Fire brigades and facade-cleaning firms need water in places that ladders can't reach. They ask for a battery-powered heavy-lift multicopter that carries a hose up from a pump on the ground and throws one solid jet, aimed by flying.

A small crew unloads it from a van, sets it up by hand and changes its batteries on site. It works in its own spray. If the hose snags, the pilot must be able to drop it even at full thrust, and the crew must be able to free it by hand. One failed motor or flight controller must not cause an uncontrolled fall.

We expect to sell forty a year. Customers' hoses are DN40, and their chargers serve 66.6 V packs.

| Target | Value |
|---|---|
| Payload, as hose and water | 100 kg (1,000 N steady pull) |
| Water pressure at the aircraft | 20 bar |
| Flow at that pressure | at least 250 l/min |
| Power in loaded hover | 50 kW |
| Loaded flight, a fifth of the charge kept | 10 min |
| Mass ready to fly, without hose | at most 130 kg |
| Width across turning rotors | at most 4 m |
| Packed for the van | at most 1.5 m wide, 2.1 m long, 1.2 m high |
| Hard landing, without hose | 3 g |
| Protection (IEC 60529) | IP44 |
| Cost to make, each | at most €45,000 |
| Tooling, whole product | at most €10,000 |

The designer's answer:

**What the hose does to the aircraft**

I budget 117 kg for the aircraft with batteries and water kit. With 100 kg of hose and water it weighs 217 × 9.81 = 2,130 N. I build it for nearly twice that in thrust: 510 N on each of eight arms, or 4,080 N in all.

A snagged hose then sees that thrust less the aircraft's weight: 4,080 − 1,150 = 2,930 N. That, not the steady 1,000 N, is the worst lasting pull; the jerk as the hose comes taut has yet to be worked out. At 20 bar a 10 mm outlet pushes back with 2 × 2 MPa × 78.5 mm² ≈ 315 N, which the aircraft holds by tilting about 8°.

**Sixteen rotors on eight arms**

Eight single rotors of just over 1 m would fit in 4 m and use less power, but one dead motor would silence a whole arm. Sixteen single rotors of about 600 mm would also fit, but they need sixteen arms, folds and cable runs, and the cost aim rules that out.

I put two 900 mm rotors on each arm, back to back and counter-rotating. If one stops, the other can give about 216 N of the arm's hover share of 266 N, and the other arms make up the rest. On a 2,520 mm circle, neighbours stand 964 mm apart, so their tips clear by 64 mm. The lower rotor works in the upper one's wash, and I accept that loss.

Each motor drives its propeller directly. Loaded hover needs about 8 N m at 3,500 rpm, which is 2.9 kW at the shaft. The motor is rated at 8 N m and peaks at 13, so hover uses its whole continuous rating. At 122 kg it would take 8.2, so the motor needs a higher one. Thrust rises with torque, so an arm peaks at 266 × 13/8 = 432 N; I keep 510 N for strength.

**Arms that thrust holds open**

Folding upward would put the pods about 1.6 m high, well over the van's limit, so the arms fold down. With the arms 900 mm up and the pin 22 mm below their axis, a folded pod's centre hangs at 900 − 22 − 660 = 218 mm. The motor clears the floor by 163 mm.

A latch that carries flight loads would have to hold 510 N × 0.66 m = 337 N m. Instead the fixed fork reaches over the swinging tongue, and thrust presses the two together. At the nose's tip, 75 mm from the pin, that is 4.5 kN. The 10 mm pin takes about 4 kN in double shear, or 25 MPa. A threaded sleeve only carries the arm's weight on the ground.

The outer arm is 40 × 2.5 mm 7075 tube. At its screw holes it sees 267 N m on 2,140 mm³, or 125 MPa. The inner arm is 55 mm square with 2 mm walls, and reaches 88 MPa at its outer root screws. A thin stay ties it to the leg, but rises only 81.5 mm in 257 to 310 mm and takes little of the thrust, so the arm is sized to do without it.

**A hub with an open middle**

Eight arms meeting at one point would fill the hub. Mine leave its four corners in pairs, clamped between 4 mm plates, and the middle stays free for busbars and plugs. Thrust pulls the lower plate outward and pushes the upper one inward. Twelve posts keep the upper one from buckling.

Four packs of 28 Ah slide in below, two from the front and two from the rear, and plug in blind. Flared walls guide them, and a sprung bolt locks each one.

**Hose pull and water take separate ways**

One rigid pipe could carry both, but a sideways pull would bend it and nothing would measure the load. I hang the hose on a jointed link with a load cell. Two DN25 hoses bow round the link to the manifold, a motor valve and the lance.

The pull goes through a hanger and three cross beams to the battery rack's walls. Snagged, the two beams beside the manifold take about 730 N a bolt over a 43 mm lever. On the section left by the thread, 336 mm³, that is 94 MPa. The rack's 2 mm floor at the outer bolts must still be calculated.

The hose turns on a thrust bearing held by two claws. Pressure on the 32 mm seal adds 1.6 kN, so the claws hold 2.6 kN in service and 4.5 kN when snagged. Each claw's pivot stands nearly above its grip, so the load hardly tries to open it, and friction and a spring keep it shut. A servo lifts its tail, or a finger once the hose is slack and drained.

**Stock tube instead of moulds**

Carbon arms and plates would be lighter, but the cost and tooling aims favour metal from stock:

- The landing gear's tubes are sawn 7075, bonded and pinned into 6061 fittings with 0.25 mm of play for the glue; only the lower legs' tops are bolted. The arms are sawn 7075 tube too.
- Rack, pan, hanger and panels are cut and bent 5052.
- The bottom plate is cut 6061, the top plate 7075.
- Round water fittings are turned.
- The formed ASA canopy is the one large piece that needs its own form.

Motors' electrical parts, controllers, carbon blades, batteries, valve, servos and hoses are bought.

**Leads through a fold**

Each controller has its own fuse and a pair of 6 mm leads. They pass the fold above the pin, where a quarter turn draws 22 × π/2 = 35 mm at the axis, so they snake with slack in both tubes. A rubber grommet grips them at the root.

Two flight channels have separate supplies, fuses and controllers. Key, stop button and radio cut-off can each open both contactors.

**Building and servicing it**

The landing gear comes first, then the rack with its water head, then the lower plate with the inner arms. Busbars, panels and top plate close the hub. Outer arms and bench-built motors follow, then lance, link and hose. Canopy, batteries and propellers go on last.

In service, packs pull out by hand, the lower legs unbolt, and landing gear and rack unscrew from below.

**Check against the brief**

- Payload and hose pull: to be tested. Thrust is 1.6 times the loaded weight.
- Pressure, 20 bar: to be tested. The hoses and valve are rated at 40.
- Flow: to be tested. Without losses, 78.5 mm² × 63.2 m/s = 298 l/min.
- Hover power: to be tested. 750 A × 66.6 V = 50 kW is an estimate. It leaves only 50 − 16 × 2.9 = 3.6 kW for losses, and 122 kg would make it 50 × (222/217)^1.5 = 52 kW, a miss. Mass must come down, or motors and propellers must waste less.
- Flight time: missed. 7.5 kWh × 0.8 / 50 kW = 7 min. Six packs would bring the aircraft to 136 kg, over its limit, and still fall short: hover power rises to 50 × (236/217)^1.5 = 57 kW, and 11.2 kWh × 0.8 / 57 kW = 9.4 min. Will the buyer take 7 min a charge, or allow the mass and power of more than six packs, with stronger motors to lift them?
- Mass: 117 kg budgeted, to be tested on the scales. Aluminium may bring it to an estimated 122 kg, and stronger motors and the changes below add to that; their mass must be summed before 130 kg counts as met.
- Width: met, 3.42 m.
- Packed size: met, about 1.31 × 1.84 × 1.04 m with the lance on.
- Unloading by hand: not shown. Without packs it weighs 117 − 4 × 9.5 = 79 kg; the crew's number and grips have to be settled.
- Landing: to be tested. 860 N a leg over 126 mm gives 141 MPa at the low bar. The skid tees clear the ground by only 1 mm and will touch, so the skid caps must be thicker.
- Release under snag: to be tested. Each servo needs an estimated 1,300 N, over its rated 1,000 but under its 1,500 peak. The servos must be rated above 1,300 N, by a margin set in a dry test, and will weigh more. The hanger may bend for good, so it is inspected afterwards; it needs thicker sheet, worked out for 2,930 N. The model below has none of this list's changes yet, and those to motors, servos, hanger, hand lever and motor screens must come before it is signed off.
- Release by hand: missed under load; to be tested with the hose slack and drained, when a finger has just the claw's spring to overcome. Under the rated pull and 20 bar each servo needs an estimated 750 N, which no hand can give. A lever on a pull cord must lift both tails from clear of the hose and the turning rotors; its ratio has to be worked out for a snag, at 1,300 N a claw.
- One failed motor or controller: to be tested. A dead motor's partner runs at its 13 N m peak; how long it can must be set against the descent.
- IP44: missed at the motors, whose vented bells leave the windings within reach of a 1 mm wire. Screens must close the vents, and the motors' open side at the foot, to gaps under 1 mm; those on the vents must come off, as the foot screws are tightened through them. They cost cooling and let splashes through, so heat and spray both have to be tested there. To be tested elsewhere: the hub's seams are sealed, and the canopy has a gasket.
- DN40 hose and 66.6 V packs: met, by a 38 mm barb and 18 cells in series.
- Cost and tooling: not costed. Stock tube, cut sheet, milled fittings and eight arms instead of sixteen serve them.

Other trade-offs: the hose leaves straight down close to the ground, so it is charged only after lift-off. Folded arms and parked blades have no clips and are strapped for transport. The outlet lies inside the rotor ring in plan, so downwash may disturb the jet; if a trial shows that, the lance must be longer.

design.py (build123d, millimetres) builds the pieces and their assembly, and ends with product, the parts list, where each made piece names the folder of its shop programs. Its other words: bodies: what moves as one, the first standing still; joins: how the copies of a body hold; joints: a tree, each at 0 in the pose drawn; stops: copies that meet at the end of a range; followers: pushed along until they touch; springs: their two ends; cables: drawn only; order: each copy with the way it comes from, and how far; show: about six seconds of the product at work; carries: the load of its use; yearly: how many are made in a year; spec: the ratings, loads, sizes and flows of such a product; drives: what moves each axis; tools: tool points with their payload; balances: it walks, flies, swims or balances. Part 1 of 4:

FILE: design.py
"""Hose-fed firefighting and cleaning multicopter: eight folding arms, sixteen coaxial rotors."""

import math
from typing import NamedTuple

from build123d import *


# ---------------------------------------------------------------- layout (y forward along the lance)
ARM_Z = 900
MOTOR_CIRCLE = 2520
ARMS = 8
NODE = (157, 219)  # where the two arms of a corner meet
HINGE_TO_ROTOR = 660
BOND = 0.25  # play on the diameter of a bonded socket: room for the tube's tolerance, the anodising and a glue line
LEAD_IN = 0.5

# ---------------------------------------------------------------- hub
ARM_SIDE, ARM_WALL, ARM_CORNER = 55, 2, 6
PLATE_T = 4
FLOOR_Z, CEILING_Z = ARM_Z - ARM_SIDE / 2, ARM_Z + ARM_SIDE / 2
BELLY_Z, DECK_Z = FLOOR_Z - PLATE_T, CEILING_Z + PLATE_T
HUB_X, HUB_Y = 224, 331
EAR_REACH, EAR_WIDTH = 132, 80  # the plates' ears over the arm roots, from the node
WAIST_END, NOSE_END = 150, 112  # where the plates' straight edges turn out to the ears
WINDOW_Y, WINDOW, LOOM_WINDOW = 95, (170, 50), (70, 40)  # fuse and cable windows in the top plate
FUSE_ACCESS = 12  # over the fuses' inner screws
PANEL_T, PANEL_R, PANEL_H, PANEL_INSET = 2, 3, 52, 2
SEAL_AT, SEAL_L, SEAL_W = 114, 12, 7  # sealant where a panel meets an arm: from the node, along the arm and off its side
DRAINS, DRAIN_D = [(178, 135)], 6  # one quarter
SIDE_PANEL = (160, 45, 86)  # half of the flat middle, flare angle, flare length
END_PANEL = (118, 20, 52)
FITTING_D = 16  # panel hole for stop button, key, camera and lamp
POST, POST_SCREW = (32, 10), 26
SIDE_POSTS, END_POSTS = (24, 110), (66,)  # along a panel from its middle; they keep the top plate from buckling
COLLAR_T, COLLAR_RIM = 6, 3
GROMMET_T = 4
GASKET_T, GASKET_W, CANOPY_SPACER = 3, 13, (7, 2)  # the spacers stop the foam's squeeze at a third
CANOPY_T = 2.2
CANOPY_Z = DECK_Z + CANOPY_SPACER[1]
CANOPY_SCREWS = [(217.5, 0), (0, 324), (251, 305.5)]  # one quarter
# A quarter of the canopy's plan from the side to the end: at the rim with its ear, and above the ear
CANOPY_RIM = [(209, 0), (209, 78), (214, 148), (245, 189), (279, 223), (269, 266), (242, 296), (214, 327), (172, 342), (134, 323), (72, 316), (0, 316)]
CANOPY_HUMP = [(209, 0), (209, 78), (208, 140), (206, 182), (203, 216), (197, 247), (186, 272), (169, 293), (145, 307), (113, 313), (62, 316), (0, 316)]
# height, share of the ear, share of the width, share of the length
CANOPY_ROWS = [(0, 1, 1, 1), (13, 0.97, 0.99, 0.995), (26, 0.78, 0.985, 0.99), (38, 0.42, 0.97, 0.984), (50, 0.12, 0.92, 0.972), (61, 0, 0.84, 0.955), (71, 0, 0.74, 0.93),
               (80, 0, 0.63, 0.895), (88, 0, 0.52, 0.845), (94, 0, 0.41, 0.78), (98, 0, 0.3, 0.7), (101, 0, 0.19, 0.61), (103, 0, 0.08, 0.51)]

# ---------------------------------------------------------------- arms
INNER_ARM = {"long": 286, "short": 244}
PLUG_SIDE, PLUG_CORNER = ARM_SIDE - 2 * ARM_WALL - 0.2, 4  # what is bonded into an inner arm
ROOT_L, ROOT_BORE, ROOT_ROWS, ROOT_GAUGE = 70, 30, (12, 55), 17
PIN_D, PIN_DROP, LUG_R = 10, 22, 11
FORK_BACK, FORK_SPIGOT, FORK_POCKET, FORK_SCREW = 42, 50, 36, 25
FORK_GAP, KNUCKLE_W = 30.2, 28
NOSE_STEP, NOSE_TIP = 60, 75
CABLE_WAY = 24
STAY_SCREW = 34  # inboard of the fold pin
FORK_HEEL = 13.5  # behind the fold pin, level with the foot of the lugs
BUSH_D, BUSH_L, BUSH_FLANGE = 12, 12, (18, 1)
LOCK_D, LOCK_PITCH = 50, 2
SHANK_D = LOCK_D - 0.06
LOCK_RING, LOCK_THREAD = 81, (90, 126)  # O-ring groove and thread along the tongue
TONGUE_END, TONGUE_NECK, TONGUE_SOCKET, ARM_SCREW = 150, 46, 95, 136
SLEEVE_D, SLEEVE_L, SLEEVE_MOUTH = 58, 55, 35
SLEEVE_TRAVEL = ARM_SCREW - 4.25 - NOSE_STEP - SLEEVE_L  # until it meets the heads of the arm's screws
FOLD = 90
TUBE_D, TUBE_WALL = 40, 2.5
TUBE_L = HINGE_TO_ROTOR - TONGUE_SOCKET
STAY_D, STAY_WALL, STAY_R = 12, 1.5, 36
STAY_EYE, STAY_FLAT, STAY_LEAD = 10, 22, 40  # end to hole, pressed length, hole to bend

# ---------------------------------------------------------------- pods
MOUNT_BACK, MOUNT_NOSE, MOUNT_W, MOUNT_H, MOUNT_NECK, MOUNT_ROUND = 76, 30, 52, 48, 34, 3
EAR_L, EAR_W, EAR_H, CLAMP_SCREW_Z = 16, 20, 76, 31
SLIT_W, SLIT_L, CLAMP_BORE = 2, 40, TUBE_D + 0.15  # the bore takes the largest drawn tube
MOUNT_ROOM, LEAD_WINDOW, LEAD_WINDOW_X, DOWEL_X = (34, 24), 20, 13, -27
ESC_X, ESC_H, ESC_T, ESC_FIN, ESC_SCREW = (-40, 34), 44, 14, 6, (-9, 16)
ESC_PLUG = (14, 18, 10)  # it passes every bore of the arm beside the other controller's leads
PHASE_AT, PHASE_PLUG, PHASE_NOSE = (14, 38), (23, 6, 5), (20, 3, 8)  # from the motors' axis; body and nose
# Motor heights count from its foot
MOTOR_D, FOOT_D, FOOT_T, FOOT_CIRCLE = 110, 70, 5, 54
PILOT_D, PILOT_H = 36, 1.5
STATOR_D, STATOR_BORE, STATOR_Z, STATOR_H, SLOTS, MAGNETS = 100, 36, 10, 20, 36, 42
WINDING_R, WINDING_OUT = (36, 48.5), 3.5
BASE_TOP = STATOR_Z + STATOR_H
SHAFT_D, BEARING_D, BEARING_W = 15, 28, 7  # bearing 6902
BEARING_Z = (3, BASE_TOP - BEARING_W)
BEARING_SEAT, FLOATING_SEAT, JOURNAL = BEARING_D - 0.01, BEARING_D + 0.02, SHAFT_D - 0.01  # K7, G7 and g5; the nut clamps the inner rings
STATOR_SEAT = STATOR_BORE - 0.04  # bonded and keyed, so that it puts no squeeze on the bearing inside it
CIRCLIP = (29.4, 22.5, 1.2)  # DIN 472 for a bore of 28: groove, clear bore, thickness
PRELOAD, PRELOAD_GAP = (27.6, 22, 0.25, 1.2), 2  # two thin disc springs under the floating outer ring
SPACER_D, SPACER_BORE, SPACER_Z = 18, SHAFT_D + 0.1, (BEARING_Z[0] + BEARING_W, BEARING_Z[1])  # between the inner rings
RACE_D, SHAFT_SHOULDER, SHAFT_END, BELL_FLOOR = 19, 40.5, 57, 41  # the bell stands on the inner ring, clear of the shoulder
# DIN 6885 A: width, length, level, and the floor of its seat from the axis
SHAFT_KEY = (2, 6, 36, SHAFT_D / 2 - 1.2)  # holds the shaft while its nut is tightened
STATOR_KEY = (3, 10, 17, STATOR_BORE / 2 - 1.8)  # carries the torque, and sets the stator's holes over the foot screws
YOKE_BORE, YOKE_Z = 105, (8, 37)
BELL_UNDER, BELL_RIM, SEAT_Z, SEAT_D = 34.5, 39, 42, 44
FLINGER = (26, 0.5)  # the bell's hub covers the floating bearing, and throws the spray off it: diameter and gap
BOSS_D, BOSS_H, PROP_CIRCLE = 22, 2, 32
VENTS, VENT_R, SPOKE_W = 6, (22.5, 49), 7  # the foot screws and their key pass through the vents
PROP_D, PIVOT_R, PIVOT_D = 900, 38, 8
HUB_T, HUB_BOSS_D, HUB_GAP, HUB_W, CLAMP_T = 11, 44, 13, 28, 3
PIVOT_SEAT = 4  # the blade screw's shoulder stands in the hub, and so keeps the blade's 4.8 kN off its thread
WASHER_D, WASHER_T, LUG_D = 20, 1.2, 28
# Two disc springs in series, 2.1 free and 1.2 flat: they press over the stack's whole tolerance of 0.3 either way
BLADE_SPRING, BLADE_SPRING_GAP = (16, 8.2, 0.6, 1.05), 1.6  # 320 N give the pivot 1 N m of friction
BLADE_T = HUB_GAP - 2 * WASHER_T - BLADE_SPRING_GAP
BLADE_SWING = 108
# from the pivot: chord, thickness, pitch angle
BLADE_ROWS = [(30, 24, 8, 0), (48, 30, 8.5, 3), (70, 48, 8.5, 12), (100, 68, 8, 17), (140, 76, 7, 16), (200, 71, 6, 12.5), (270, 60, 4.5, 9.5),
              (340, 45, 3.2, 7.5), (390, 30, 2.2, 6.5), (PROP_D / 2 - PIVOT_R, 14, 1.4, 6)]
BLADE_POSE = [143, 42, 131, 7, 175, 132, 133, 151, 23, 72, 85, 32, 1, 110, 172, 66]  # upper and lower rotor of each arm

# ---------------------------------------------------------------- landing gear
SKID_X, SKID_Z, SKID_D, SKID_L, CAP_D = 484, 24, 35, 820, 48
LEG_Y, LEG_D, LEG_LEAN, GEAR_WALL = 232, 25, 21.5, 2
BAR_D = 20
COUPLING_Z, LOW_BAR_Z, BRACE_Z, TOP_BAR_Z, ANCHOR_Z, LEG_TOP_Z = 264, 345, 600, 710, 798, 857
COUPLING_D, COUPLING_L, COUPLING_WEB = 30, 56, 2
TEE_WALL, TEE_L, TEE_ROUND, TEE_FILLET, SOCKET_DEPTH = 3, 62, 12, 6, 28
# through tube, branch tube, angle of the branch off square, start of the branch tube from the axis
TEES = {"skid": (SKID_D, LEG_D, 0, 21), "brace": (LEG_D, LEG_D, 0, 16), "bar": (LEG_D, BAR_D, LEG_LEAN, 21)}
SPRING_PIN, PIN_IN = 4, 14  # pin as fitted (4.5 when free), and its distance from a tube's end
ANCHOR_T, ANCHOR_D, ANCHOR_EAR, ANCHOR_HOLE = 14, 40, 18, (20, 25)
SOCKET_FLANGE, SOCKET_W, SOCKET_H, SOCKET_T = (-20, 30), 60, 48, 14
SOCKET_BOSS, SOCKET_SCREWS = 33, [(x, y) for x in (-12, 18) for y in (-23, 23)]
SLING_X, SLING_W, SLING_D, SLING_EYE, SLING_SCREW = 160, 24, 30, (24, 8), 17

# ---------------------------------------------------------------- battery rack
RACK_PAD, PAD_GAP = (220, 16, 3), 2  # foam between the rack and a top bar takes up their tolerances
RACK_Z = TOP_BAR_Z + BAR_D / 2 + PAD_GAP
RACK_T, RACK_R, RACK_X, RACK_Y = 2, 2, 131, 300
RACK_WALL_Y, RACK_FLANGE, RACK_LIP, RACK_LIP_W = 176, 24, 26, 246
FLARE_Y, FLARE_L, FLARE, FLARE_Z = 180, 21, 20, (14, 120)  # the walls' ends turn out and lead a pack in
RACK_SCREWS = [(s * 145, y) for s in (1, -1) for y in (-165, -90, 90, 165)]
RACK_VENTS, RACK_VENT = (-115, 0, 115), (85, 80)
RAIL, RAIL_SCREWS = (16, 20, 590), (-270, -110, 110, 270)
BATTERY_W, BATTERY_H, BATTERY_X, BATTERY_GAP = 118, 140, 68.5, 20  # 1.5 of play on each side, and more above
BATTERY_Z = RACK_Z + RACK_T
RUNNER, RUNNER_END, BATTERY_RAMP = (12, 7, 36), 8, (24, 5, 8)  # ramps at the nose: length, rise of the runners, rise over the latch
BATTERY_NOSE, NOSE_PLAY, NOSE_FUNNEL = (50, 14, 20, 112), 1, 2  # width, length, height and level of the plug; the contacts float
KEY_STRIP, KEY_STRIP_Y = (30, 42, 6), 267  # it fits between a pack's runners, and bars one that is upside down or back to front
LATCH_Y, KEY_SCREW_Y = 271, 252
LATCH_M, LATCH_PIN, LATCH_STROKE, LATCH_HEX, LATCH_KNOB = 16, 8, 8, (19, 10), (25, 16)  # sprung index bolt M16 x 1.5
LOOM_HOLE, LOOM_BUSH = (20, 19), (22, 16, 1.5)  # x and diameter of the payload cables' way; flange, bore and rim of its bush
LOOM = {"battery 0": (0, 5.5, 3), "battery 1": (-4, 3, 3), "valve": (4.5, 0.5, 4), "load cell": (-4, -2.5, 4), "release": (1, -4.5, 4)}  # place in it, diameter

# ---------------------------------------------------------------- water kit
PAN_T, PAN_R, PAN_X, PAN_Y, PAN_H, PAN_GAP = 3, 3, 105, 200, 28, 9
BEAM, BEAM_Y, BEAM_BOLT = (256, 20, 12), (-57.5, 57.5, 166), 119  # they take the hose's pull to the rack's walls, past its floor
PAN_Z = RACK_Z - BEAM[2]
HANGER_X, HANGER_FLANGE, HANGER_Y = 58, 30, (-72, 190)
HANGER_BOLT = 76
HANGER_BOLTS, BEAM_BOLTS = ([(s * x, y) for s in (1, -1) for y in BEAM_Y] for x in (HANGER_BOLT, BEAM_BOLT))
HANGER_Z = 612
MANIFOLD_Z, MANIFOLD_W, MANIFOLD_L, MANIFOLD_FOOT = 580, 80, 56, 534
MANIFOLD_SCREWS = [(x, y) for x in (-28, 28) for y in (-20, 20)]
PORT, PORT_PITCH, PORT_L, WATER_D = 27, 2, 14, 25  # M27 x 2 ports, made up with thread sealant
LANCE_DIP, LANCE_D, LANCE_WALL, FITTING_OD, FITTING_SOCKET, UNION_SOCKET = 5, 32, 3, 38, 22, 50
# along the lance from the manifold's centre
VALVE_AT, BALL_AT, UNION_AT, SADDLE_AT, LANCE_AT, HOLDER_AT, NOZZLE_AT, TIP_AT = 28, 58, 98, 175, 165, 955, 1010, 1165
BALL_D, BALL_BORE, VALVE_TURN = 36, 19, 90
SADDLE_D, SADDLE_FOOT, SADDLE_T, SADDLE_SCREW = 50, (100, 18), 16, 40  # its screws stand by the hanger's walls
UNION_FLATS, NOZZLE_FLATS, FLATS_L = 34, 30, 12
NOZZLE_D, OUTLET_D = (27, 22), 10
FEED_D, FEED_BORE, FEED_X, FEED_BOW = 38, 25, 58, 100  # hose ends and start of the bow
# The load link hangs in an eye at each end, so that it is only ever pulled
EYE_D, EYE_WIRE, EYE_AT, EYE_COLLAR, EYE_STUD = 30, 12, 26, (30, 7), 20.5  # DIN 580 M12
JAW_PIN, JAW_GAP, JAW_CHEEK, JAW_W, JAW_THROAT, JAW_REACH = 10, 20, 7, 20, 28, 50  # throat and reach from the pin
CELL_L, CELL_D, CELL_IN, LINK_NUT = 60, 44, 15, 6
SPLITTER_Z, SPLITTER_D, SPLITTER_H, SPLITTER_FLATS, SPLITTER_PORT = 190, 64, 100, 56, 52
SPLITTER_FOOT, CLAW_SLOT = (88, 15), (10.4, 21.3, 24)  # the slot's width, floor and top
SPIGOT_D, SPIGOT_IN, SPIGOT_RING = 37, 22, 14.5  # a short cone, which can't cock as it falls
SEAL_D, SEAL_STEP = 32, 11.5
RACE, RACE_UNDER = (60, 40, 13), (42, 4)  # thrust bearing 51108, and the bore and height of its lower ring
SPIGOT_COLLAR, BARB_L = (RACE[0], 5.5), 52
RACE_Z = -SPIGOT_COLLAR[1] - RACE[2]
HOSE_D, HOSE_BORE = 45, 38  # DN40
# Two claws hold the bearing's lower ring. Each hangs from a pivot straight above its grip, so that the load doesn't open it
CLAW_AT, CLAW_PIN, CLAW_DOWEL, CLAW_BOSS, CLAW_T, CLAW_GRIP, CLAW_BACK = (28.5, 8), 6, 50, 13, 10, 4.5, 40
CLAW_TAIL, CLAW_SPRING_Y, CLAW_SPRING = (78, 5, 15.5), 47, (14, 1.4, 5, 32)  # tip, underside, top; outside, wire, coils, free length
SERVO_W, SERVO_DEEP, SERVO_Z, SERVO_ROD, SERVO_SCREW = 26, 46, (36, 100), 62, (64, 82)
SPRING_POCKET, RELEASE = 3, 7.5

# ---------------------------------------------------------------- electrics
BUS_T, MINUS_H, PLUS_H = 5, 10, 34  # undersides of the bars over the hub's floor
MINUS_BAR, MINUS_WINDOW, PLUS_BAR, PLUS_WINDOW = (176, 208), (100, 120), (160, 96), (90, 36)
INSULATORS = [(sx * 70, sy * 40) for sx in (1, -1) for sy in (1, -1)]
MINUS_POST, PLUS_POST, SOCKET_SCREW = 72, 104, [(38, 9), (88, 14)]
POST_SLEEVE = 24  # the socket's insulation round each terminal; it pilots the socket in the bottom plate
CONTACTOR_X, CONTACTOR_PITCH, CONTACTOR_FOOT, CONTACTOR_LUG = 145, 32, 42, 4
OUTLET_X = {"long": 66, "short": 24}
FUSE_X = 9  # each controller has its own fuse, two to a socket
FUSE_Y, FOOT_SCREW_Y, OUTLET_Y, PLUG_END = (38, 89), 70, (78, 108), 140
LEAD_Z = FLOOR_Z + 26
TRAY, TRAY_T, DAMPER_AT, DAMPER_H = 120, 2, 50, 15
CONTROLLER, CONTROLLER_X = (44, 70, 20), 24
BOARD_X, BOARD, BOARD_T, BOARD_ROUND, SPACER_H = -133, (90, 230), 1.6, 3, 8
BOARD_HOLES = [(40, 110), (40, 0)]  # one quarter
# Channel 0 has the board's rear half and channel 1 its front half
CHANNEL_PLUGS = {"supply": (-36, 92), "key": (-36, 66), "stop": (-36, 54), "cut-off": (-36, 42), "coil": (-36, 30), "controller": (-10, 14)}
BOARD_PLUGS = {
    **{f"{name} {i}": (x, s * y) for name, (x, y) in CHANNEL_PLUGS.items() for i, s in enumerate((-1, 1))},
    **{f"arm {k}": (38, y) for k, y in enumerate((13, 25, 37, 49, -49, -37, -25, -13))},
    "throttle 0": (2, 0), "throttle 1": (13, 0),
    "radar 0": (38, 98), "camera": (38, 83), "radio": (38, 65), "radar 1": (16, 98), "battery 0": (16, 83), "battery 1": (16, 68),
    "lamp": (38, -96), "load cell": (38, -81), "valve": (38, -66), "release": (14, -100),
}
MANAGER_Y, MANAGER, RADIO_X, RADIO = -162, (90, 56, 26), 138, (60, 90, 24)
MAST_Y, MAST_H, RADAR_Y, RADAR = 225, 70, 286, (70, 16, 42)
WHIP_AT, WHIP_L, WHIP_DROOP, COAX_HOLE = 225, 140, 55, 6  # from a long arm's root
COAX_Y = (12.5, 17.5)  # off the arm's axis: in the root block, and beside the leads' slack
LEAD_D, LEAD_GAUGE, SIGNAL_D, THIN_D, BEND = 6, (6, 5), 4, 3, 3.3  # cables; bend radius in diameters

PITCH = {3: 0.5, 4: 0.7, 5: 0.8, 6: 1, 8: 1.25, 10: 1.5, 12: 1.75, LATCH_M: 1.5, PORT: PORT_PITCH}
CLEAR = {3: 3.4, 4: 4.5, 5: 5.5, 6: 6.6}
CLINCH_HOLE = 6.4
UP, DOWN = (Align.CENTER, Align.CENTER, Align.MIN), (Align.CENTER, Align.CENTER, Align.MAX)
BOTH = (1, -1)
QUARTERS = [(1, 1), (-1, 1), (-1, -1), (1, -1)]
X, Y, Z = Vector(1, 0, 0), Vector(0, 1, 0), Vector(0, 0, 1)


def sin(degrees):
    return math.sin(math.radians(degrees))


def cos(degrees):
    return math.cos(math.radians(degrees))


def tan(degrees):
    return math.tan(math.radians(degrees))


def on_circle(d, count=4, first=45):
    return [(d / 2 * cos(first + 360 * i / count), d / 2 * sin(first + 360 * i / count)) for i in range(count)]


def point(place, x=0, y=0, z=0):
    return (place * Pos(x, y, z)).position


def heading(place, way):
    return point(place, *way) - place.position


def facing(at, way):
    """A place whose z points along way: a screw's head, a nut's top."""
    return Plane(origin=at, z_dir=way).location


# ================================================================ where the links stand
class Arm(NamedTuple):
    kind: str
    sx: int
    sy: int
    azimuth: float
    node: Location
    root: Location
    hinge: Location
    pod: Location


def lay_arm(k):
    x, y = on_circle(MOTOR_CIRCLE, ARMS, 180 / ARMS)[k]
    sx, sy, kind = (1 if x > 0 else -1), (1 if y > 0 else -1), "long" if abs(x) > abs(y) else "short"
    azimuth = math.degrees(math.atan2(y - sy * NODE[1], x - sx * NODE[0]))
    pod = Pos(x, y, ARM_Z) * Rot(0, 0, azimuth)
    hinge = pod * Pos(-HINGE_TO_ROTOR, 0, 0)
    node = Pos(sx * NODE[0], sy * NODE[1], ARM_Z) * Rot(0, 0, azimuth)
    return Arm(kind, sx, sy, azimuth, node, hinge * Pos(-FORK_BACK - INNER_ARM[kind], 0, 0), hinge, pod)


def leg_x(z):
    return SKID_X - (z - SKID_Z) * tan(LEG_LEAN)


def up_leg(z):
    return (z - SKID_Z) / cos(LEG_LEAN)


arms = [lay_arm(k) for k in range(ARMS)]
sides = [Rot(0, 0, 0), Rot(0, 0, 180)]  # what is on the right is on the left too, turned half round
legs = [side * Pos(SKID_X, s * LEG_Y, SKID_Z) * Rot(0, -LEG_LEAN, 0) for side in sides for s in BOTH]
post_places = [side * place for side in sides for s in BOTH for place in (
    *[Pos(HUB_X - PANEL_INSET - PANEL_T, s * y, FLOOR_Z) for y in SIDE_POSTS],
    *[Pos(s * x, HUB_Y - PANEL_INSET - PANEL_T, FLOOR_Z) * Rot(0, 0, 90) for x in END_POSTS])]
socket_places = [side * Pos(leg_x(BELLY_Z), s * LEG_Y, BELLY_Z) for side in sides for s in BOTH]
lance_place = Pos(0, 0, MANIFOLD_Z) * Rot(0, 0, 90) * Rot(0, LANCE_DIP, 0)

LOWER_LEG = (TEES["skid"][3], round(up_leg(COUPLING_Z)) - COUPLING_WEB / 2)  # from and to, along the leg
UPPER_LEG = (LOWER_LEG[1] + COUPLING_WEB, round(up_leg(LEG_TOP_Z)))
BAR_L = {"low": 2 * (leg_x(LOW_BAR_Z) - TEES["bar"][3]), "top": 2 * (leg_x(TOP_BAR_Z) - TEES["bar"][3])}
BRACE_L = 2 * (LEG_Y - TEES["brace"][3])
LANCE_L = HOLDER_AT + FITTING_SOCKET - LANCE_AT


def stay_ends(arm):
    """The upper faces of a stay's two eyes: under the leg's anchor, and under the fork."""
    foot = Vector(arm.sx * (leg_x(ANCHOR_Z) + ANCHOR_HOLE[0]), arm.sy * (LEG_Y + ANCHOR_HOLE[1] * (1 if arm.kind == "short" else -1)), ANCHOR_Z - ANCHOR_T / 2)
    return foot, point(arm.hinge, -STAY_SCREW, 0, -ARM_SIDE / 2)


def stay_bends(kind):
    """The angle of a stay's two bends, and the straight between them."""
    foot, head = stay_ends(next(arm for arm in arms if arm.kind == kind))
    run, rise = math.hypot(head.X - foot.X, head.Y - foot.Y) - 2 * STAY_LEAD, head.Z - foot.Z - 2 * STAY_R
    straight = math.sqrt(run**2 + rise**2 - (2 * STAY_R) ** 2)
    return math.degrees(math.atan2(rise, run) + math.atan2(2 * STAY_R, straight)), straight


# ================================================================ holes, shared with the machines' programs
class Bored(NamedTuple):
    kind: str  # drill, ream or tap
    at: Vector
    along: Vector
    d: float
    depth: float
    blind: bool = False
    lead_ins: int = 0  # at the mouth, or at both ends

    @property
    def drill_d(self):
        return {"drill": self.d, "ream": round(self.d - 0.2, 1)}.get(self.kind) or round(self.d - PITCH[self.d], 1)

    @property
    def drill_depth(self):
        return self.depth + (2.5 * PITCH[self.d] if self.blind and self.kind == "tap" else 0)


def drilled(at, along, d, depth):
    return Bored("drill", Vector(at), along, d, depth)


def seat(at, along, d, depth, lead_ins=1):
    return Bored("drill", Vector(at), along, d, depth, lead_ins=lead_ins)


def reamed(at, along, d, depth):
    return Bored("ream", Vector(at), along, d, depth)


def tapped(at, along, d, depth, blind=True):
    return Bored("tap", Vector(at), along, d, depth, blind)


def bore(holes):
    """Cuts the holes into the part being built; a blind one ends in the drill's point."""
    cutters = []
    for h in holes:
        r, pilot = h.d / 2, h.drill_d / 2
        floor = [(pilot, h.depth), (pilot, h.drill_depth), (0, h.drill_depth + pilot / tan(59))] if h.blind else [(0, h.depth)]
        mouth = [(r + LEAD_IN, 0), (r, LEAD_IN)] if h.lead_ins else [(r, 0)]
        end = [(r, h.depth - LEAD_IN), (r + LEAD_IN, h.depth)] if h.lead_ins == 2 else [(r, h.depth)]
        face = Face(Wire.make_polygon([(x, 0, z) for x, z in [(0, 0), *mouth, *end, *floor]]))
        cutters.append(facing(h.at, h.along) * Solid.revolve(face, 360, Axis.Z))
    add(cutters, mode=Mode.SUBTRACT)


def cut_flats(across, z0, z1):
    """Two spanner flats on the round part being built."""
    add([Solid.make_box(across, 2 * across, z1 - z0, Plane((s * across - across / 2, -across, z0))) for s in BOTH], mode=Mode.SUBTRACT)


def through(points, d, t, kind=drilled):
    """Upright holes through a plate that lies on z = 0."""
    return [tapped((x, y, t), -Z, d, t, blind=False) if kind is tapped else kind((x, y, t), -Z, d, t) for x, y in points]


def plan(places):
    return [(p.position.X, p.position.Y) for p in places]


def quartered(points):
    return list(dict.fromkeys((sx * x + 0, sy * y + 0) for sx, sy in QUARTERS for x, y in points))


def turned_round(points):
    return [(s * x, s * y) for s in BOTH for x, y in points]


root_screws = [arm.root * Pos(x, s * ROOT_GAUGE, 0) for arm in arms for x in ROOT_ROWS for s in BOTH]
post_screws = [place * Pos(-POST_SCREW, 0, 0) for place in post_places]
socket_screws = [place * Pos(x, y, 0) for place in socket_places for x, y in SOCKET_SCREWS]
TWIN_SCREWS = turned_round([(x, s * y) for x, y in SOCKET_SCREW for s in BOTH])
CONTACTOR_SCREWS = turned_round([(CONTACTOR_X, CONTACTOR_PITCH / 2 + s * CONTACTOR_FOOT) for s in BOTH])
DAMPERS = quartered([(DAMPER_AT, DAMPER_AT)])
SPACERS = [(BOARD_X + x, y) for x, y in quartered(BOARD_HOLES)]
MANAGER_SCREWS = turned_round([(s * (MANAGER[0] / 2 + 6), MANAGER_Y) for s in BOTH])
RADIO_SCREWS = [(RADIO_X, s * (RADIO[1] / 2 + 6)) for s in BOTH]
RADAR_SCREWS = turned_round([(s * 25, RADAR_Y - 6) for s in BOTH])
OUTLETS = [(arm.sx * OUTLET_X[arm.kind], arm.sy) for arm in arms]
FUSE_SCREWS = [(x + side * FUSE_X, s * FUSE_Y[0]) for x, s in OUTLETS for side in BOTH]
BAYS = turned_round([(s * BATTERY_X, 1) for s in BOTH])  # x of each pack, and the end that it goes in at

CLINCH_NUTS = plan(socket_screws) + RACK_SCREWS  # landing gear and rack unscrew from below
BOTTOM_TAPS = through(INSULATORS + CONTACTOR_SCREWS, 4, PLATE_T, tapped)
TOP_TAPS = (through(quartered(CANOPY_SCREWS) + DAMPERS + MANAGER_SCREWS + RADIO_SCREWS + RADAR_SCREWS + turned_round([(0, MAST_Y)]), 4, PLATE_T, tapped)
            + through(SPACERS, 3, PLATE_T, tapped))
MINUS_TAPS = through([(x, s * FOOT_SCREW_Y) for x, s in OUTLETS], 5, BUS_T, tapped)
PLUS_TAPS = through(FUSE_SCREWS, 5, BUS_T, tapped)
POST_HOLES = [tapped((-POST_SCREW, 0, z), way, 5, 12) for z, way in ((0, Z), (ARM_SIDE, -Z))] + [tapped((0, 0, ARM_SIDE / 2), -X, 4, 10)]
ROOT_HOLES = [tapped((x, s * ROOT_GAUGE, up * PLUG_SIDE / 2), Z * -up, 6, 12.5) for x in ROOT_ROWS for s in BOTH for up in BOTH]
FORK_HOLES = [reamed((0, ARM_SIDE / 2, -PIN_DROP), -Y, PIN_D, ARM_SIDE), tapped((-STAY_SCREW, 0, -ARM_SIDE / 2), Z, 6, 17, blind=False),
              *[tapped((-FORK_BACK - FORK_SCREW, s * PLUG_SIDE / 2, 0), Y * -s, 5, 9, blind=False) for s in BOTH]]
TONGUE_HOLES = [reamed((0, KNUCKLE_W / 2, -PIN_DROP), -Y, BUSH_D, KNUCKLE_W),
                *[tapped((ARM_SCREW, 0, s * TONGUE_NECK / 2), Z * -s, 5, 4, blind=False) for s in BOTH]]  # short screws, which leave the cable way free
OUTER_ARM_HOLES = [drilled((ARM_SCREW - TONGUE_SOCKET, 0, TUBE_D / 2), -Z, 5.2, TUBE_D), drilled((TUBE_L + DOWEL_X, 0, TUBE_D / 2), -Z, 4.2, 4)]
MOUNT_HOLES = [
    *[tapped((x, y, s * MOUNT_H / 2), Z * -s, 5, 8.5) for x, y in on_circle(FOOT_CIRCLE) for s in BOTH],
    *[tapped((ESC_SCREW[0], s * MOUNT_W / 2, up * ESC_SCREW[1]), Y * -s, 4, 7) for s in BOTH for up in BOTH],
    drilled((DOWEL_X, 0, MOUNT_H / 2), -Z, SPRING_PIN, 6),
    drilled((LEAD_WINDOW_X, MOUNT_W / 2, 0), -Y, LEAD_WINDOW, MOUNT_W),
    *[drilled((EAR_L / 2 - MOUNT_BACK, s * EAR_W / 2, s * CLAMP_SCREW_Z), Y * -s, CLEAR[5], EAR_W / 2) for s in BOTH],
    *[tapped((EAR_L / 2 - MOUNT_BACK, -s * EAR_W / 2, s * CLAMP_SCREW_Z), Y * s, 5, EAR_W / 2, blind=False) for s in BOTH]]
BASE_HOLES = through(on_circle(FOOT_CIRCLE), CLEAR[5], FOOT_T)
BELL_HOLES = [tapped((x, y, SEAT_Z), -Z, 4, SEAT_Z - BELL_UNDER, blind=False) for x, y in on_circle(PROP_CIRCLE)]
PIVOTS = [(s * PIVOT_R, 0) for s in BOTH]
HUB_HOLES = through(on_circle(PROP_CIRCLE), CLEAR[4], HUB_T + HUB_GAP) + through(PIVOTS, 6, HUB_T - PIVOT_SEAT, tapped)
CLAMP_HOLES = through(PIVOTS, PIVOT_D, CLAMP_T, reamed)
ANCHOR_HOLES = [*[tapped((ANCHOR_HOLE[0], s * ANCHOR_HOLE[1], ANCHOR_T / 2), -Z, 6, ANCHOR_T, blind=False) for s in BOTH],
                drilled((0, ANCHOR_D / 2, 0), -Y, SPRING_PIN, ANCHOR_D)]
SOCKET_FLOOR = up_leg(BELLY_Z) - UPPER_LEG[1]
DOWN_LEG = Vector(sin(LEG_LEAN), 0, -cos(LEG_LEAN))
SOCKET_HOLES = [*[drilled((x, y, 0), -Z, CLEAR[5], SOCKET_T) for x, y in SOCKET_SCREWS],
                drilled(DOWN_LEG * (SOCKET_FLOOR + PIN_IN) + Y * SOCKET_BOSS / 2, -Y, SPRING_PIN, SOCKET_BOSS)]
COUPLING_HOLES = [drilled((0, COUPLING_D / 2, s * (COUPLING_WEB / 2 + PIN_IN)), -Y, d, COUPLING_D) for s, d in ((1, SPRING_PIN), (-1, CLEAR[5]))]  # the lower leg unbolts
SLING_HOLES = [drilled((SLING_SCREW, 8, SLING_W / 2), -Y, CLEAR[4], 8), tapped((SLING_SCREW, -8, SLING_W / 2), Y, 4, 8, blind=False)]
RAIL_HOLES = [tapped((0, y, 0), Z, 5, 12) for y in RAIL_SCREWS]
KEY_STRIP_HOLES = [tapped((0, y - KEY_STRIP_Y, KEY_STRIP[2]), -Z, m, KEY_STRIP[2], blind=False) for y, m in ((LATCH_Y, LATCH_M), (KEY_SCREW_Y, 4))]
BEAM_HOLES = through(turned_round([(HANGER_BOLT, 0), (BEAM_BOLT, 0)]), 6, BEAM[2], tapped)
MANIFOLD_TOP = HANGER_Z - MANIFOLD_Z
LANCE_WAY = Vector(0, cos(LANCE_DIP), -sin(LANCE_DIP))
MANIFOLD_HOLES = [*[tapped((x, y, MANIFOLD_TOP), -Z, 6, 11) for x, y in MANIFOLD_SCREWS], tapped((0, 0, MANIFOLD_FOOT - MANIFOLD_Z), Z, 12, EYE_STUD + 3)]
SADDLE_TOP = HANGER_Z - point(lance_place, SADDLE_AT).Z
SADDLE_HOLES = [tapped((s * SADDLE_SCREW, 0, SADDLE_TOP), -Z, 5, 11) for s in BOTH]
SPLITTER_HOLES = [*[reamed((SPLITTER_FLATS / 2, s * CLAW_AT[0], CLAW_AT[1]), -X, CLAW_PIN, SPLITTER_FLATS) for s in BOTH],
                  *[tapped((0, s * SPLITTER_FLATS / 2, z), Y * -s, 5, 10.5) for s in BOTH for z in SERVO_SCREW],
                  tapped((0, 0, SPLITTER_H), -Z, 12, EYE_STUD + 3)]
CLAW_HOLES = through([CLAW_AT], CLAW_PIN + 0.1, CLAW_T)


def inner_arm_holes(kind):
    return [*[drilled((x, s * ROOT_GAUGE, ARM_SIDE / 2), -Z, CLEAR[6], ARM_SIDE) for x in ROOT_ROWS for s in BOTH],
            drilled((INNER_ARM[kind] - FORK_SCREW, ARM_SIDE / 2, 0), -Y, CLEAR[5], ARM_SIDE),
            *([drilled((WHIP_AT, -ARM_SIDE / 2, 0), Y, COAX_HOLE, ARM_WALL)] if kind == "long" else [])]


def tee_holes(kind):
    run, _, lean, start = TEES[kind]
    t = run + 2 * TEE_WALL
    return [drilled((x, y, t / 2), -Z, SPRING_PIN, t) for x, y in ((0, 0), ((start + PIN_IN) * cos(lean), (start + PIN_IN) * sin(lean)))]


def pin_holes(d, along_x=(), along_y=()):
    """Spring pin holes across a tube that stands on z = 0."""
    return [drilled(way * d / 2 + Z * z, -way, SPRING_PIN, d) for way, heights in ((X, along_x), (Y, along_y)) for z in heights]


def end_pins(length):
    return PIN_IN, length - PIN_IN


LOWER_LEG_L, UPPER_LEG_L = LOWER_LEG[1] - LOWER_LEG[0], UPPER_LEG[1] - UPPER_LEG[0]
# diameter, length, holes
GEAR_TUBES = {
    "skid": (SKID_D, SKID_L, pin_holes(SKID_D, [SKID_L / 2 + s * LEG_Y for s in BOTH])),
    "lower leg": (LEG_D, LOWER_LEG_L, [*pin_holes(LEG_D, [PIN_IN]), drilled((0, LEG_D / 2, LOWER_LEG_L - PIN_IN), -Y, CLEAR[5], LEG_D)]),
    "upper leg": (LEG_D, UPPER_LEG_L, pin_holes(LEG_D, [up_leg(BRACE_Z) - UPPER_LEG[0]],
                                                [*end_pins(UPPER_LEG_L), *(up_leg(z) - UPPER_LEG[0] for z in (LOW_BAR_Z, TOP_BAR_Z, ANCHOR_Z))])),
    "brace": (LEG_D, BRACE_L, pin_holes(LEG_D, end_pins(BRACE_L))),
    "low bar": (BAR_D, BAR_L["low"], pin_holes(BAR_D, (), end_pins(BAR_L["low"]))),
    "top bar": (BAR_D, BAR_L["top"], pin_holes(BAR_D, (), end_pins(BAR_L["top"]))),
}


# ================================================================ sketches
def outline(points, plane=Plane.XY, radius=0):
    with BuildSketch(plane) as sketch:
        with BuildLine():
            FilletPolyline(*points, radius=radius, close=True) if radius else Polyline(*points, close=True)
        make_face()
    return sketch.sketch


def half_section(*points):
    """What is revolved about z, from (diameter, z) pairs."""
    return outline([(d / 2, z) for d, z in points], Plane.XZ)


def ring_section(outside, inside, z0, z1, edge=0):
    ends = [(outside - 2 * edge, z0), (outside, z0 + edge), (outside, z1 - edge), (outside - 2 * edge, z1)] if edge else [(outside, z0), (outside, z1)]
    return half_section((inside, z0), *ends, (inside, z1))


def folded(points, t, radius, plane):
    """The section of a bent sheet, from the corners of its middle line."""
    with BuildSketch(plane) as sketch:
        with BuildLine():
            FilletPolyline(*points, radius=radius + t / 2)
            offset(amount=t / 2, side=Side.BOTH, kind=Kind.INTERSECTION)
        make_face()
        for end, before in ((points[0], points[1]), (points[-1], points[-2])):
            way = Vector(end) - Vector(before)
            with Locations(Pos(end) * Rot(0, 0, math.degrees(math.atan2(way.Y, way.X)))):
                Rectangle(t, 1.5 * t, align=(Align.MIN, Align.CENTER), mode=Mode.SUBTRACT)
    return sketch.sketch


def hub_outline(inset=0):
    ears = [point(arm.node, EAR_REACH, s * EAR_WIDTH / 2) for arm in arms[:2] for s in (-1, 1)]
    quarter = [(HUB_X, WAIST_END), *((p.X, p.Y) for p in ears), (NOSE_END, HUB_Y)]
    with BuildSketch() as sketch:
        Polygon(*[(sx * x, sy * y) for sx, sy in QUARTERS for x, y in quarter[:: sx * sy]], align=None)
        if inset:
            offset(amount=-inset, kind=Kind.INTERSECTION)
        fillet(sketch.vertices(), 8)
    return sketch.sketch


def propeller_outline():
    with BuildSketch() as sketch:
        SlotCenterToCenter(2 * PIVOT_R, HUB_W)
        Circle(HUB_BOSS_D / 2)
        fillet([v for v in sketch.vertices() if abs(v.X) < HUB_BOSS_D / 2 and abs(v.Y) > 1], 8)
    return sketch.sketch


# ================================================================ hub
def make_bottom_plate():
    with BuildPart() as plate:
        extrude(hub_outline(), PLATE_T)
        bore(through(plan(root_screws), CLEAR[6], PLATE_T))
        bore(through(plan(post_screws) + TWIN_SCREWS, CLEAR[5], PLATE_T) + through(CLINCH_NUTS, CLINCH_HOLE, PLATE_T))
        bore(through(turned_round([(MINUS_POST, 0), (PLUS_POST, 0)]), POST_SLEEVE + 0.3, PLATE_T))  # battery terminals
        bore(through(quartered(DRAINS), DRAIN_D, PLATE_T))
        bore(through([(LOOM_HOLE[0], 0)], LOOM_HOLE[1], PLATE_T))
        bore(BOTTOM_TAPS)
    return plate.part


def make_top_plate():
    with BuildPart() as plate:
        extrude(hub_outline(), PLATE_T)
        with BuildSketch():
            with Locations(*turned_round([(0, WINDOW_Y)])):
                RectangleRounded(*WINDOW, 10)
            RectangleRounded(*LOOM_WINDOW, 10)
        extrude(amount=PLATE_T, mode=Mode.SUBTRACT)
        bore(through(plan(root_screws), CLEAR[6], PLATE_T) + through(plan(post_screws), CLEAR[5], PLATE_T))
        bore(through(FUSE_SCREWS, FUSE_ACCESS, PLATE_T))
        bore(TOP_TAPS)
    return plate.part


def make_post():
    with BuildPart() as post:
        Box(*POST, ARM_SIDE, align=(Align.MAX, Align.CENTER, Align.MIN))
        bore(POST_HOLES)
    return post.part


def panel_section(size):
    """Its inner face lies on x = 0, and its ends flare out to the arms."""
    half, flare, length = size
    tip = (PANEL_T / 2 + length * sin(flare), half + length * cos(flare))
    return folded([(tip[0], -tip[1]), (PANEL_T / 2, -half), (PANEL_T / 2, half), tip], PANEL_T, PANEL_R, Plane.XY)


def make_panel(size, posts):
    with BuildPart() as panel:
        extrude(panel_section(size), PANEL_H / 2, both=True)
        bore([drilled((0, s * post, 0), X, CLEAR[4], PANEL_T) for post in posts for s in BOTH] + [drilled((0, 0, 0), X, FITTING_D + 0.3, PANEL_T)])
    return panel.part


def make_side_panel():
    return make_panel(SIDE_PANEL, SIDE_POSTS)


def make_end_panel():
    return make_panel(END_PANEL, END_POSTS)


def cut_arms(places):
    """Takes the inner arms that start at these places out of the part being built."""
    for place in places:
        with BuildSketch(Plane(place * Plane.YZ.location)) as section:
            RectangleRounded(ARM_SIDE, ARM_SIDE, ARM_CORNER)
        extrude(section.sketch, EAR_REACH, dir=heading(place, X), mode=Mode.SUBTRACT)


def make_panel_seal(size, panel, neighbours):
    """The bead of sealant round a panel: along both plates, and against the arm at each end."""
    nodes = [panel.inverse() * arms[k].node for k in neighbours]
    with BuildPart() as seal:
        extrude(panel_section(size), ARM_SIDE / 2, both=True)
        with Locations(*[node * Pos(SEAL_AT + SEAL_L / 2, s * (ARM_SIDE + SEAL_W - ARM_CORNER + 1) / 2, 0) for node, s in zip(nodes, BOTH)]):
            Box(SEAL_L, SEAL_W + ARM_CORNER - 1, ARM_SIDE)
        cut_arms([panel.inverse() * arms[k].root for k in neighbours])
        extrude(panel_section(size), PANEL_H / 2, both=True, mode=Mode.SUBTRACT)
    return seal.part


def make_corner_seal():
    """Sealant in the slit between the two arms of a corner; the origin is their node."""
    starts = [Pos(-NODE[0], -NODE[1], -ARM_Z) * arm.root for arm in arms[:2]]
    corners = [point(start, x, s * (ARM_SIDE / 2 - ARM_CORNER + 1)) for start, s in zip(starts, BOTH) for x in (1, SEAL_L)[::s]]
    with BuildPart() as seal:
        extrude(outline([(c.X, c.Y) for c in corners]), ARM_SIDE / 2, both=True)
        cut_arms(starts)
    return seal.part


def make_collar():
    with BuildPart() as collar:
        with BuildSketch():
            RectangleRounded(ARM_SIDE + 2 * COLLAR_RIM, ARM_SIDE + 2 * COLLAR_RIM, ARM_CORNER + COLLAR_RIM)
            RectangleRounded(ARM_SIDE, ARM_SIDE, ARM_CORNER, mode=Mode.SUBTRACT)
        extrude(amount=COLLAR_T)
    return collar.part


def make_gasket():
    with BuildPart() as gasket:
        extrude(hub_outline(), GASKET_T)
        extrude(hub_outline(GASKET_W), GASKET_T, mode=Mode.SUBTRACT)
        bore(through(quartered(CANOPY_SCREWS), CANOPY_SPACER[0] + 0.2, GASKET_T))
    return gasket.part


def canopy_body(wall=0):
    """The canopy as one solid that stands on z = 0; with wall, the room inside it."""
    def section(points):
        return Wire([Edge.make_spline(points, periodic=True, parameters=list(range(len(points) + 1)))])

    sections = []
    for z, ear, wide, long in CANOPY_ROWS:
        quarter = [Vector((ear * a[0] + (1 - ear) * b[0]) * wide, (ear * a[1] + (1 - ear) * b[1]) * long, z) for a, b in zip(CANOPY_RIM, CANOPY_HUMP)]
        sections.append(section([Vector(sx * p.X, sy * p.Y, z) for sx, sy in QUARTERS for p in quarter[:: sx * sy][:-1]]))
    outer = Solid.make_loft(sections)
    if not wall:
        return outer
    skin, top, rows, count = outer.faces().filter_by(GeomType.PLANE, reverse=True)[0], CANOPY_ROWS[-1][0], 24, 88
    sections = []
    for j in range(rows + 1):
        points = [skin.position_at(i / count, j / rows) - skin.normal_at(i / count, j / rows) * wall for i in range(count)]
        level = {0: 0, rows: top - wall}.get(j)
        sections.append(section(points if level is None else [Vector(p.X, p.Y, level) for p in points]))
    return Solid.make_loft(sections)


def make_canopy():
    with BuildPart() as canopy:
        extrude(hub_outline(), CANOPY_T)
        add(canopy_body())
        add(canopy_body(CANOPY_T), mode=Mode.SUBTRACT)
        bore(through(quartered(CANOPY_SCREWS), CLEAR[4], CANOPY_T))
    return canopy.part


# ================================================================ arms: x outward, z up
def make_inner_arm(kind):
    with BuildPart() as tube:
        with BuildSketch(Plane.YZ):
            RectangleRounded(ARM_SIDE, ARM_SIDE, ARM_CORNER)
            RectangleRounded(ARM_SIDE - 2 * ARM_WALL, ARM_SIDE - 2 * ARM_WALL, ARM_CORNER - ARM_WALL, mode=Mode.SUBTRACT)
        extrude(amount=INNER_ARM[kind])
        bore(inner_arm_holes(kind))
    return tube.part


def make_root_block():
    with BuildPart() as block:
        with BuildSketch(Plane.YZ):
            RectangleRounded(PLUG_SIDE, PLUG_SIDE, PLUG_CORNER)
            Circle(ROOT_BORE / 2, mode=Mode.SUBTRACT)
        extrude(amount=ROOT_L)
        chamfer(block.faces().sort_by(Axis.X)[-1].edges(), LEAD_IN)
        bore(ROOT_HOLES)
    return block.part


def make_grommet(coax=False):
    """Squeezed into the root block, it seals the hub and grips the leads, so that folding pulls on their slack and not on the plug."""
    with BuildPart() as grommet:  # a knife cut from the rim to each hole lets it go round the finished leads
        Cylinder(ROOT_BORE / 2 + 0.5, GROMMET_T, align=UP)
        bore(through(quartered([LEAD_GAUGE]), LEAD_D, GROMMET_T) + through([(0, 0)], SIGNAL_D, GROMMET_T))
        if coax:
            bore(through([(-COAX_Y[0], 0)], THIN_D, GROMMET_T))
    return grommet.part


def make_fork():
    """The fixed half of the fold. Thrust presses the tongue up against the underside of its nose."""
    half, back, foot = ARM_SIDE / 2, -FORK_BACK - FORK_SPIGOT, PIN_DROP + LUG_R
    with BuildPart() as fork:
        with BuildSketch(Plane.XZ) as side:
            Polygon((-FORK_BACK, -half), (-FORK_HEEL - foot + half, -half), (-FORK_HEEL, -foot), (0, -foot), (LUG_R, -PIN_DROP), (LUG_R, 0),
                    (NOSE_STEP, 0), (NOSE_STEP, half), (-FORK_BACK, half), align=None)
            with Locations((0, -PIN_DROP)):
                Circle(LUG_R)
            fillet([v for v in side.vertices() if -FORK_BACK + 1 < v.X < -LUG_R and abs(v.Y + half) < 0.01], 7)
        extrude(amount=half, both=True)
        fillet(fork.edges().filter_by(Axis.X).group_by(Axis.Z)[-1], ARM_CORNER)
        with BuildSketch(Plane.YZ.offset(-FORK_BACK)):
            RectangleRounded(PLUG_SIDE, PLUG_SIDE, PLUG_CORNER)
        extrude(amount=-FORK_SPIGOT)
        chamfer(fork.faces().sort_by(Axis.X)[0].edges(), LEAD_IN)
        with BuildSketch(Plane.YZ.offset(NOSE_STEP)):  # the tip that the sleeve covers
            Circle(SHANK_D / 2)
            split(bisect_by=Plane.XZ, keep=Keep.BOTTOM)
        extrude(amount=NOSE_TIP - NOSE_STEP)
        with BuildSketch():  # the slot; the land between its two reliefs runs down the heel, and stops the folded arm
            with Locations((-LUG_R - 0.1, 0)):
                Rectangle(3 * LUG_R, FORK_GAP, align=(Align.MIN, Align.CENTER))
            with Locations(*[(-LUG_R - 0.1, s * (FORK_GAP / 2 - 4.5)) for s in BOTH]):
                Circle(4.5)
        extrude(amount=-PIN_DROP - LUG_R, mode=Mode.SUBTRACT)
        bore([drilled((back, 0, 0), X, CABLE_WAY, NOSE_TIP - back), drilled((back, 0, 0), X, FORK_POCKET, FORK_SPIGOT - 5)])
        bore(FORK_HOLES)
    return fork.part


SHOULDER = LUG_R + 1
RING_GROOVE = (2.7, 1.6)  # width and depth for a cord of 2

TONGUE_PROFILE = [(SHANK_D, SHOULDER), (SHANK_D, LOCK_THREAD[0] - 4), (TONGUE_NECK + 1, LOCK_THREAD[0] - 4), (TONGUE_NECK + 1, LOCK_THREAD[0]),
                  (LOCK_D, LOCK_THREAD[0]), (LOCK_D, LOCK_THREAD[1] - 2), (TONGUE_NECK, LOCK_THREAD[1]), (TONGUE_NECK, TONGUE_END - LEAD_IN),
                  (TONGUE_NECK - 2 * LEAD_IN, TONGUE_END)]
TONGUE_BORE = [(TUBE_D + BOND + 2 * LEAD_IN, TONGUE_END), (TUBE_D + BOND, TONGUE_END - LEAD_IN), (TUBE_D + BOND, TONGUE_SOCKET)]


def make_tongue():
    """The swinging half of the fold, with the lock's thread and the outer arm's socket."""
    with BuildPart() as tongue:
        revolve(outline([(x, d / 2) for d, x in [(0, SHOULDER), *TONGUE_PROFILE, *TONGUE_BORE, (0, TONGUE_SOCKET)]]), Axis.X)
        with BuildSketch(Plane.YZ.offset(LOCK_RING)):
            Circle(LOCK_D)
            Circle(SHANK_D / 2 - RING_GROOVE[1], mode=Mode.SUBTRACT)
        extrude(amount=RING_GROOVE[0] / 2, both=True, mode=Mode.SUBTRACT)
        Box(2 * (NOSE_TIP + 0.5), 2 * LOCK_D, LOCK_D, align=UP, mode=Mode.SUBTRACT)
        with BuildSketch(Plane.XZ):
            with Locations((0, -PIN_DROP)):
                Circle(LUG_R)
            Polygon((0, 0), (-LUG_R * cos(30), LUG_R * sin(30) - PIN_DROP), (0, -PIN_DROP - LUG_R), (SHOULDER, -PIN_DROP - LUG_R), (SHOULDER, 0), align=None)
        extrude(amount=KNUCKLE_W / 2, both=True)
        bore([drilled((-LUG_R, 0, 0), X, CABLE_WAY, TONGUE_END), *TONGUE_HOLES])
    return tongue.part


SLEEVE_OUTSIDE = [(SLEEVE_D - 2, 0), (SLEEVE_D, 1), (SLEEVE_D, SLEEVE_L - 8), (SLEEVE_D - 4, SLEEVE_L)]
SLEEVE_INSIDE = [(LOCK_D + 1, SLEEVE_L), (LOCK_D, SLEEVE_L - 0.5), (LOCK_D, SLEEVE_MOUTH), (LOCK_D + 0.1, SLEEVE_MOUTH), (LOCK_D + 0.1, 1), (LOCK_D + 1.3, 0)]


def make_sleeve():
    with BuildPart() as sleeve:
        revolve(half_section(*SLEEVE_OUTSIDE, *SLEEVE_INSIDE), Axis.Z)
    return sleeve.part


PIN_HEAD, PIN_FLATS, PIN_L, PIN_THREAD = (16, 4), 13, ARM_SIDE - 0.5, 12
PIN_PROFILE = [(PIN_HEAD[0] - 1, -PIN_HEAD[1]), (PIN_HEAD[0], 0.5 - PIN_HEAD[1]), (PIN_HEAD[0], 0), (PIN_D - 0.03, 0), (PIN_D - 0.03, PIN_L - 2.5), (PIN_D - 1, PIN_L - 2),
               (6.2, PIN_L - 2), (6.2, PIN_L), (8, PIN_L), (8, PIN_L + PIN_THREAD - 1), (6, PIN_L + PIN_THREAD)]


def make_hinge_pin():
    with BuildPart() as pin:
        revolve(half_section((0, -PIN_HEAD[1]), *PIN_PROFILE, (0, PIN_L + PIN_THREAD)), Axis.Z)
        cut_flats(PIN_FLATS, -PIN_HEAD[1], 0)
    return pin.part


def make_outer_arm():
    with BuildPart() as tube:
        with BuildSketch(Plane.YZ):
            Circle(TUBE_D / 2)
            Circle(TUBE_D / 2 - TUBE_WALL, mode=Mode.SUBTRACT)
        extrude(amount=TUBE_L)
        bore(OUTER_ARM_HOLES)
    return tube.part


def make_stay(kind):
    """A tube with two bends and both ends pressed shut; the origin is the upper face of the lower eye."""
    angle, straight = stay_bends(kind)
    r, flat_t, flat_w = STAY_D / 2, 2 * STAY_WALL, math.pi * (STAY_D - STAY_WALL) / 2 + STAY_WALL
    pressed = STAY_FLAT - STAY_EYE
    start = pressed + 1.2 * STAY_D
    knee = Vector(STAY_LEAD + STAY_R * sin(angle), STAY_R * (1 - cos(angle)) - r)
    crest = knee + Vector(cos(angle), sin(angle)) * straight
    end = crest + Vector(STAY_R * sin(angle), STAY_R * (1 - cos(angle)))
    eye = Vector(end.X + STAY_LEAD, 0, end.Y + r)
    with BuildPart() as stay:
        with BuildLine(Plane.XZ):
            FilletPolyline((start, -r), (STAY_LEAD + STAY_R * tan(angle / 2), -r), (end.X - STAY_R * tan(angle / 2), end.Y), (eye.X - start, end.Y), radius=STAY_R)
        with BuildSketch(Plane((start, 0, -r), x_dir=Y, z_dir=X)):
            Circle(r)
            Circle(r - STAY_WALL, mode=Mode.SUBTRACT)
        sweep()
        for place in (Location(), Pos(eye) * Rot(0, 0, 180)):
            round_end, flat_end = (Plane(place * Plane((x, 0, z), x_dir=Y, z_dir=X).location) for x, z in ((start, -r), (pressed, -flat_t / 2)))
            with BuildSketch(round_end) as mouth:
                Circle(r)
            with BuildSketch(flat_end) as flat:
                SlotOverall(flat_w, flat_t)
            loft()
            extrude(flat.sketch, -STAY_FLAT)
            bore([drilled(place.position, -Z, CLEAR[6], flat_t)])
    return stay.part


# ================================================================ pods
def make_mount():
    """Clamps the outer arm, and carries two motors back to back and a controller on each flank."""
    with BuildPart() as mount:
        with BuildSketch(Plane.YZ.offset(-MOUNT_NECK)):
            RectangleRounded(MOUNT_W, MOUNT_H, MOUNT_ROUND)
        extrude(amount=MOUNT_NECK + MOUNT_NOSE)
        with BuildSketch(Plane.YZ.offset(-MOUNT_BACK)) as neck:
            Circle(MOUNT_H / 2)
            Rectangle(EAR_W, EAR_H)
            fillet([v for v in neck.vertices() if abs(v.X) < EAR_W and abs(v.Y) < MOUNT_H / 2], 8.5)
        extrude(amount=MOUNT_BACK - MOUNT_NECK)
        with Locations(*[(EAR_L - MOUNT_BACK, 0, s * (MOUNT_H + EAR_H) / 2) for s in BOTH]):
            Box(MOUNT_BACK, MOUNT_W, EAR_H, align=(Align.MIN, Align.CENTER, Align.CENTER), mode=Mode.SUBTRACT)
        with BuildSketch(Plane.XZ):
            with Locations((-MOUNT_BACK, 0)):
                Rectangle(2 * SLIT_L, 2 * EAR_H)
        extrude(amount=SLIT_W / 2, both=True, mode=Mode.SUBTRACT)
        revolve(outline([(-MOUNT_BACK, 0), (-MOUNT_BACK, CLAMP_BORE / 2 + LEAD_IN), (LEAD_IN - MOUNT_BACK, CLAMP_BORE / 2), (0, CLAMP_BORE / 2),
                         (0, MOUNT_ROOM[0] / 2), (MOUNT_ROOM[1], MOUNT_ROOM[0] / 2), (MOUNT_ROOM[1], 0)]), Axis.X, mode=Mode.SUBTRACT)
        bore([seat((0, 0, s * MOUNT_H / 2), Z * -s, PILOT_D + 0.1, PILOT_H + 0.3) for s in BOTH])
        bore(MOUNT_HOLES)
    return mount.part


def make_key(width, length, level, floor):
    """Where it lies in its seat."""
    with BuildPart() as key:
        with BuildSketch(Plane.YZ.offset(floor)):
            with Locations((0, level)):
                SlotOverall(length, width, rotation=90)
        extrude(amount=width)
    return key.part


def keyway(key):
    """In the hub that goes over a key: width, and depth from the axis."""
    return key[0] + 0.06, key[3] + key[0] + 0.2


def cut_keyway(key):
    width, depth = keyway(key)
    add(Solid.make_box(depth, width, SHAFT_END, Plane((0, -width / 2, 0))), mode=Mode.SUBTRACT)


BASE_OUTSIDE = [(PILOT_D - 1, -PILOT_H), (PILOT_D, 0.5 - PILOT_H), (PILOT_D, 0), (FOOT_D, 0), (FOOT_D, FOOT_T - 1), (FOOT_D - 2, FOOT_T), (STATOR_BORE + 6, FOOT_T),
                (STATOR_BORE + 6, STATOR_Z), (STATOR_SEAT, STATOR_Z), (STATOR_SEAT, BASE_TOP - 1), (STATOR_BORE - 1, BASE_TOP)]
BASE_INSIDE = [(BEARING_D + 1, BASE_TOP), (FLOATING_SEAT, BASE_TOP - 0.5), (FLOATING_SEAT, BEARING_Z[1] - PRELOAD_GAP), (BEARING_D - 4, BEARING_Z[1] - PRELOAD_GAP),
               (BEARING_D - 4, SPACER_Z[0]), (BEARING_SEAT, SPACER_Z[0]), (BEARING_SEAT, 0.5 - PILOT_H), (BEARING_D + 1, -PILOT_H)]
CIRCLIP_GROOVE = (BEARING_Z[0] - CIRCLIP[2] - 0.1, BEARING_Z[0])


def make_motor_base():
    """The foot's bearing stands between a shoulder and a circlip, and takes the thrust either way; the other floats on a spring."""
    with BuildPart() as base:
        revolve(half_section(*BASE_OUTSIDE, *BASE_INSIDE), Axis.Z)
        revolve(ring_section(CIRCLIP[0], BEARING_D - 1, *CIRCLIP_GROOVE), Axis.Z, mode=Mode.SUBTRACT)
        add(make_key(*STATOR_KEY), mode=Mode.SUBTRACT)
        bore(BASE_HOLES)
    return base.part


def make_circlip():
    groove, clear, t = CIRCLIP
    with BuildPart() as clip:
        revolve(ring_section(groove, clear, 0, t), Axis.Z)
        Box(groove, 5, t, align=(Align.MIN, Align.CENTER, Align.MIN), mode=Mode.SUBTRACT)
    return clip.part


def make_bearing_spacer():
    with BuildPart() as spacer:
        revolve(ring_section(SPACER_D, SPACER_BORE, *SPACER_Z), Axis.Z)
    return spacer.part


SHAFT_PROFILE = [(RACE_D - 1, 0.5), (RACE_D, 1), (RACE_D, BEARING_Z[0]), (JOURNAL, BEARING_Z[0]), (JOURNAL, SHAFT_SHOULDER - 0.5), (SHAFT_D - 1, SHAFT_SHOULDER),
                 (8.5, SHAFT_SHOULDER), (8.5, SHAFT_SHOULDER + 2), (10, SHAFT_SHOULDER + 2), (10, SHAFT_END - 0.8), (8.4, SHAFT_END)]
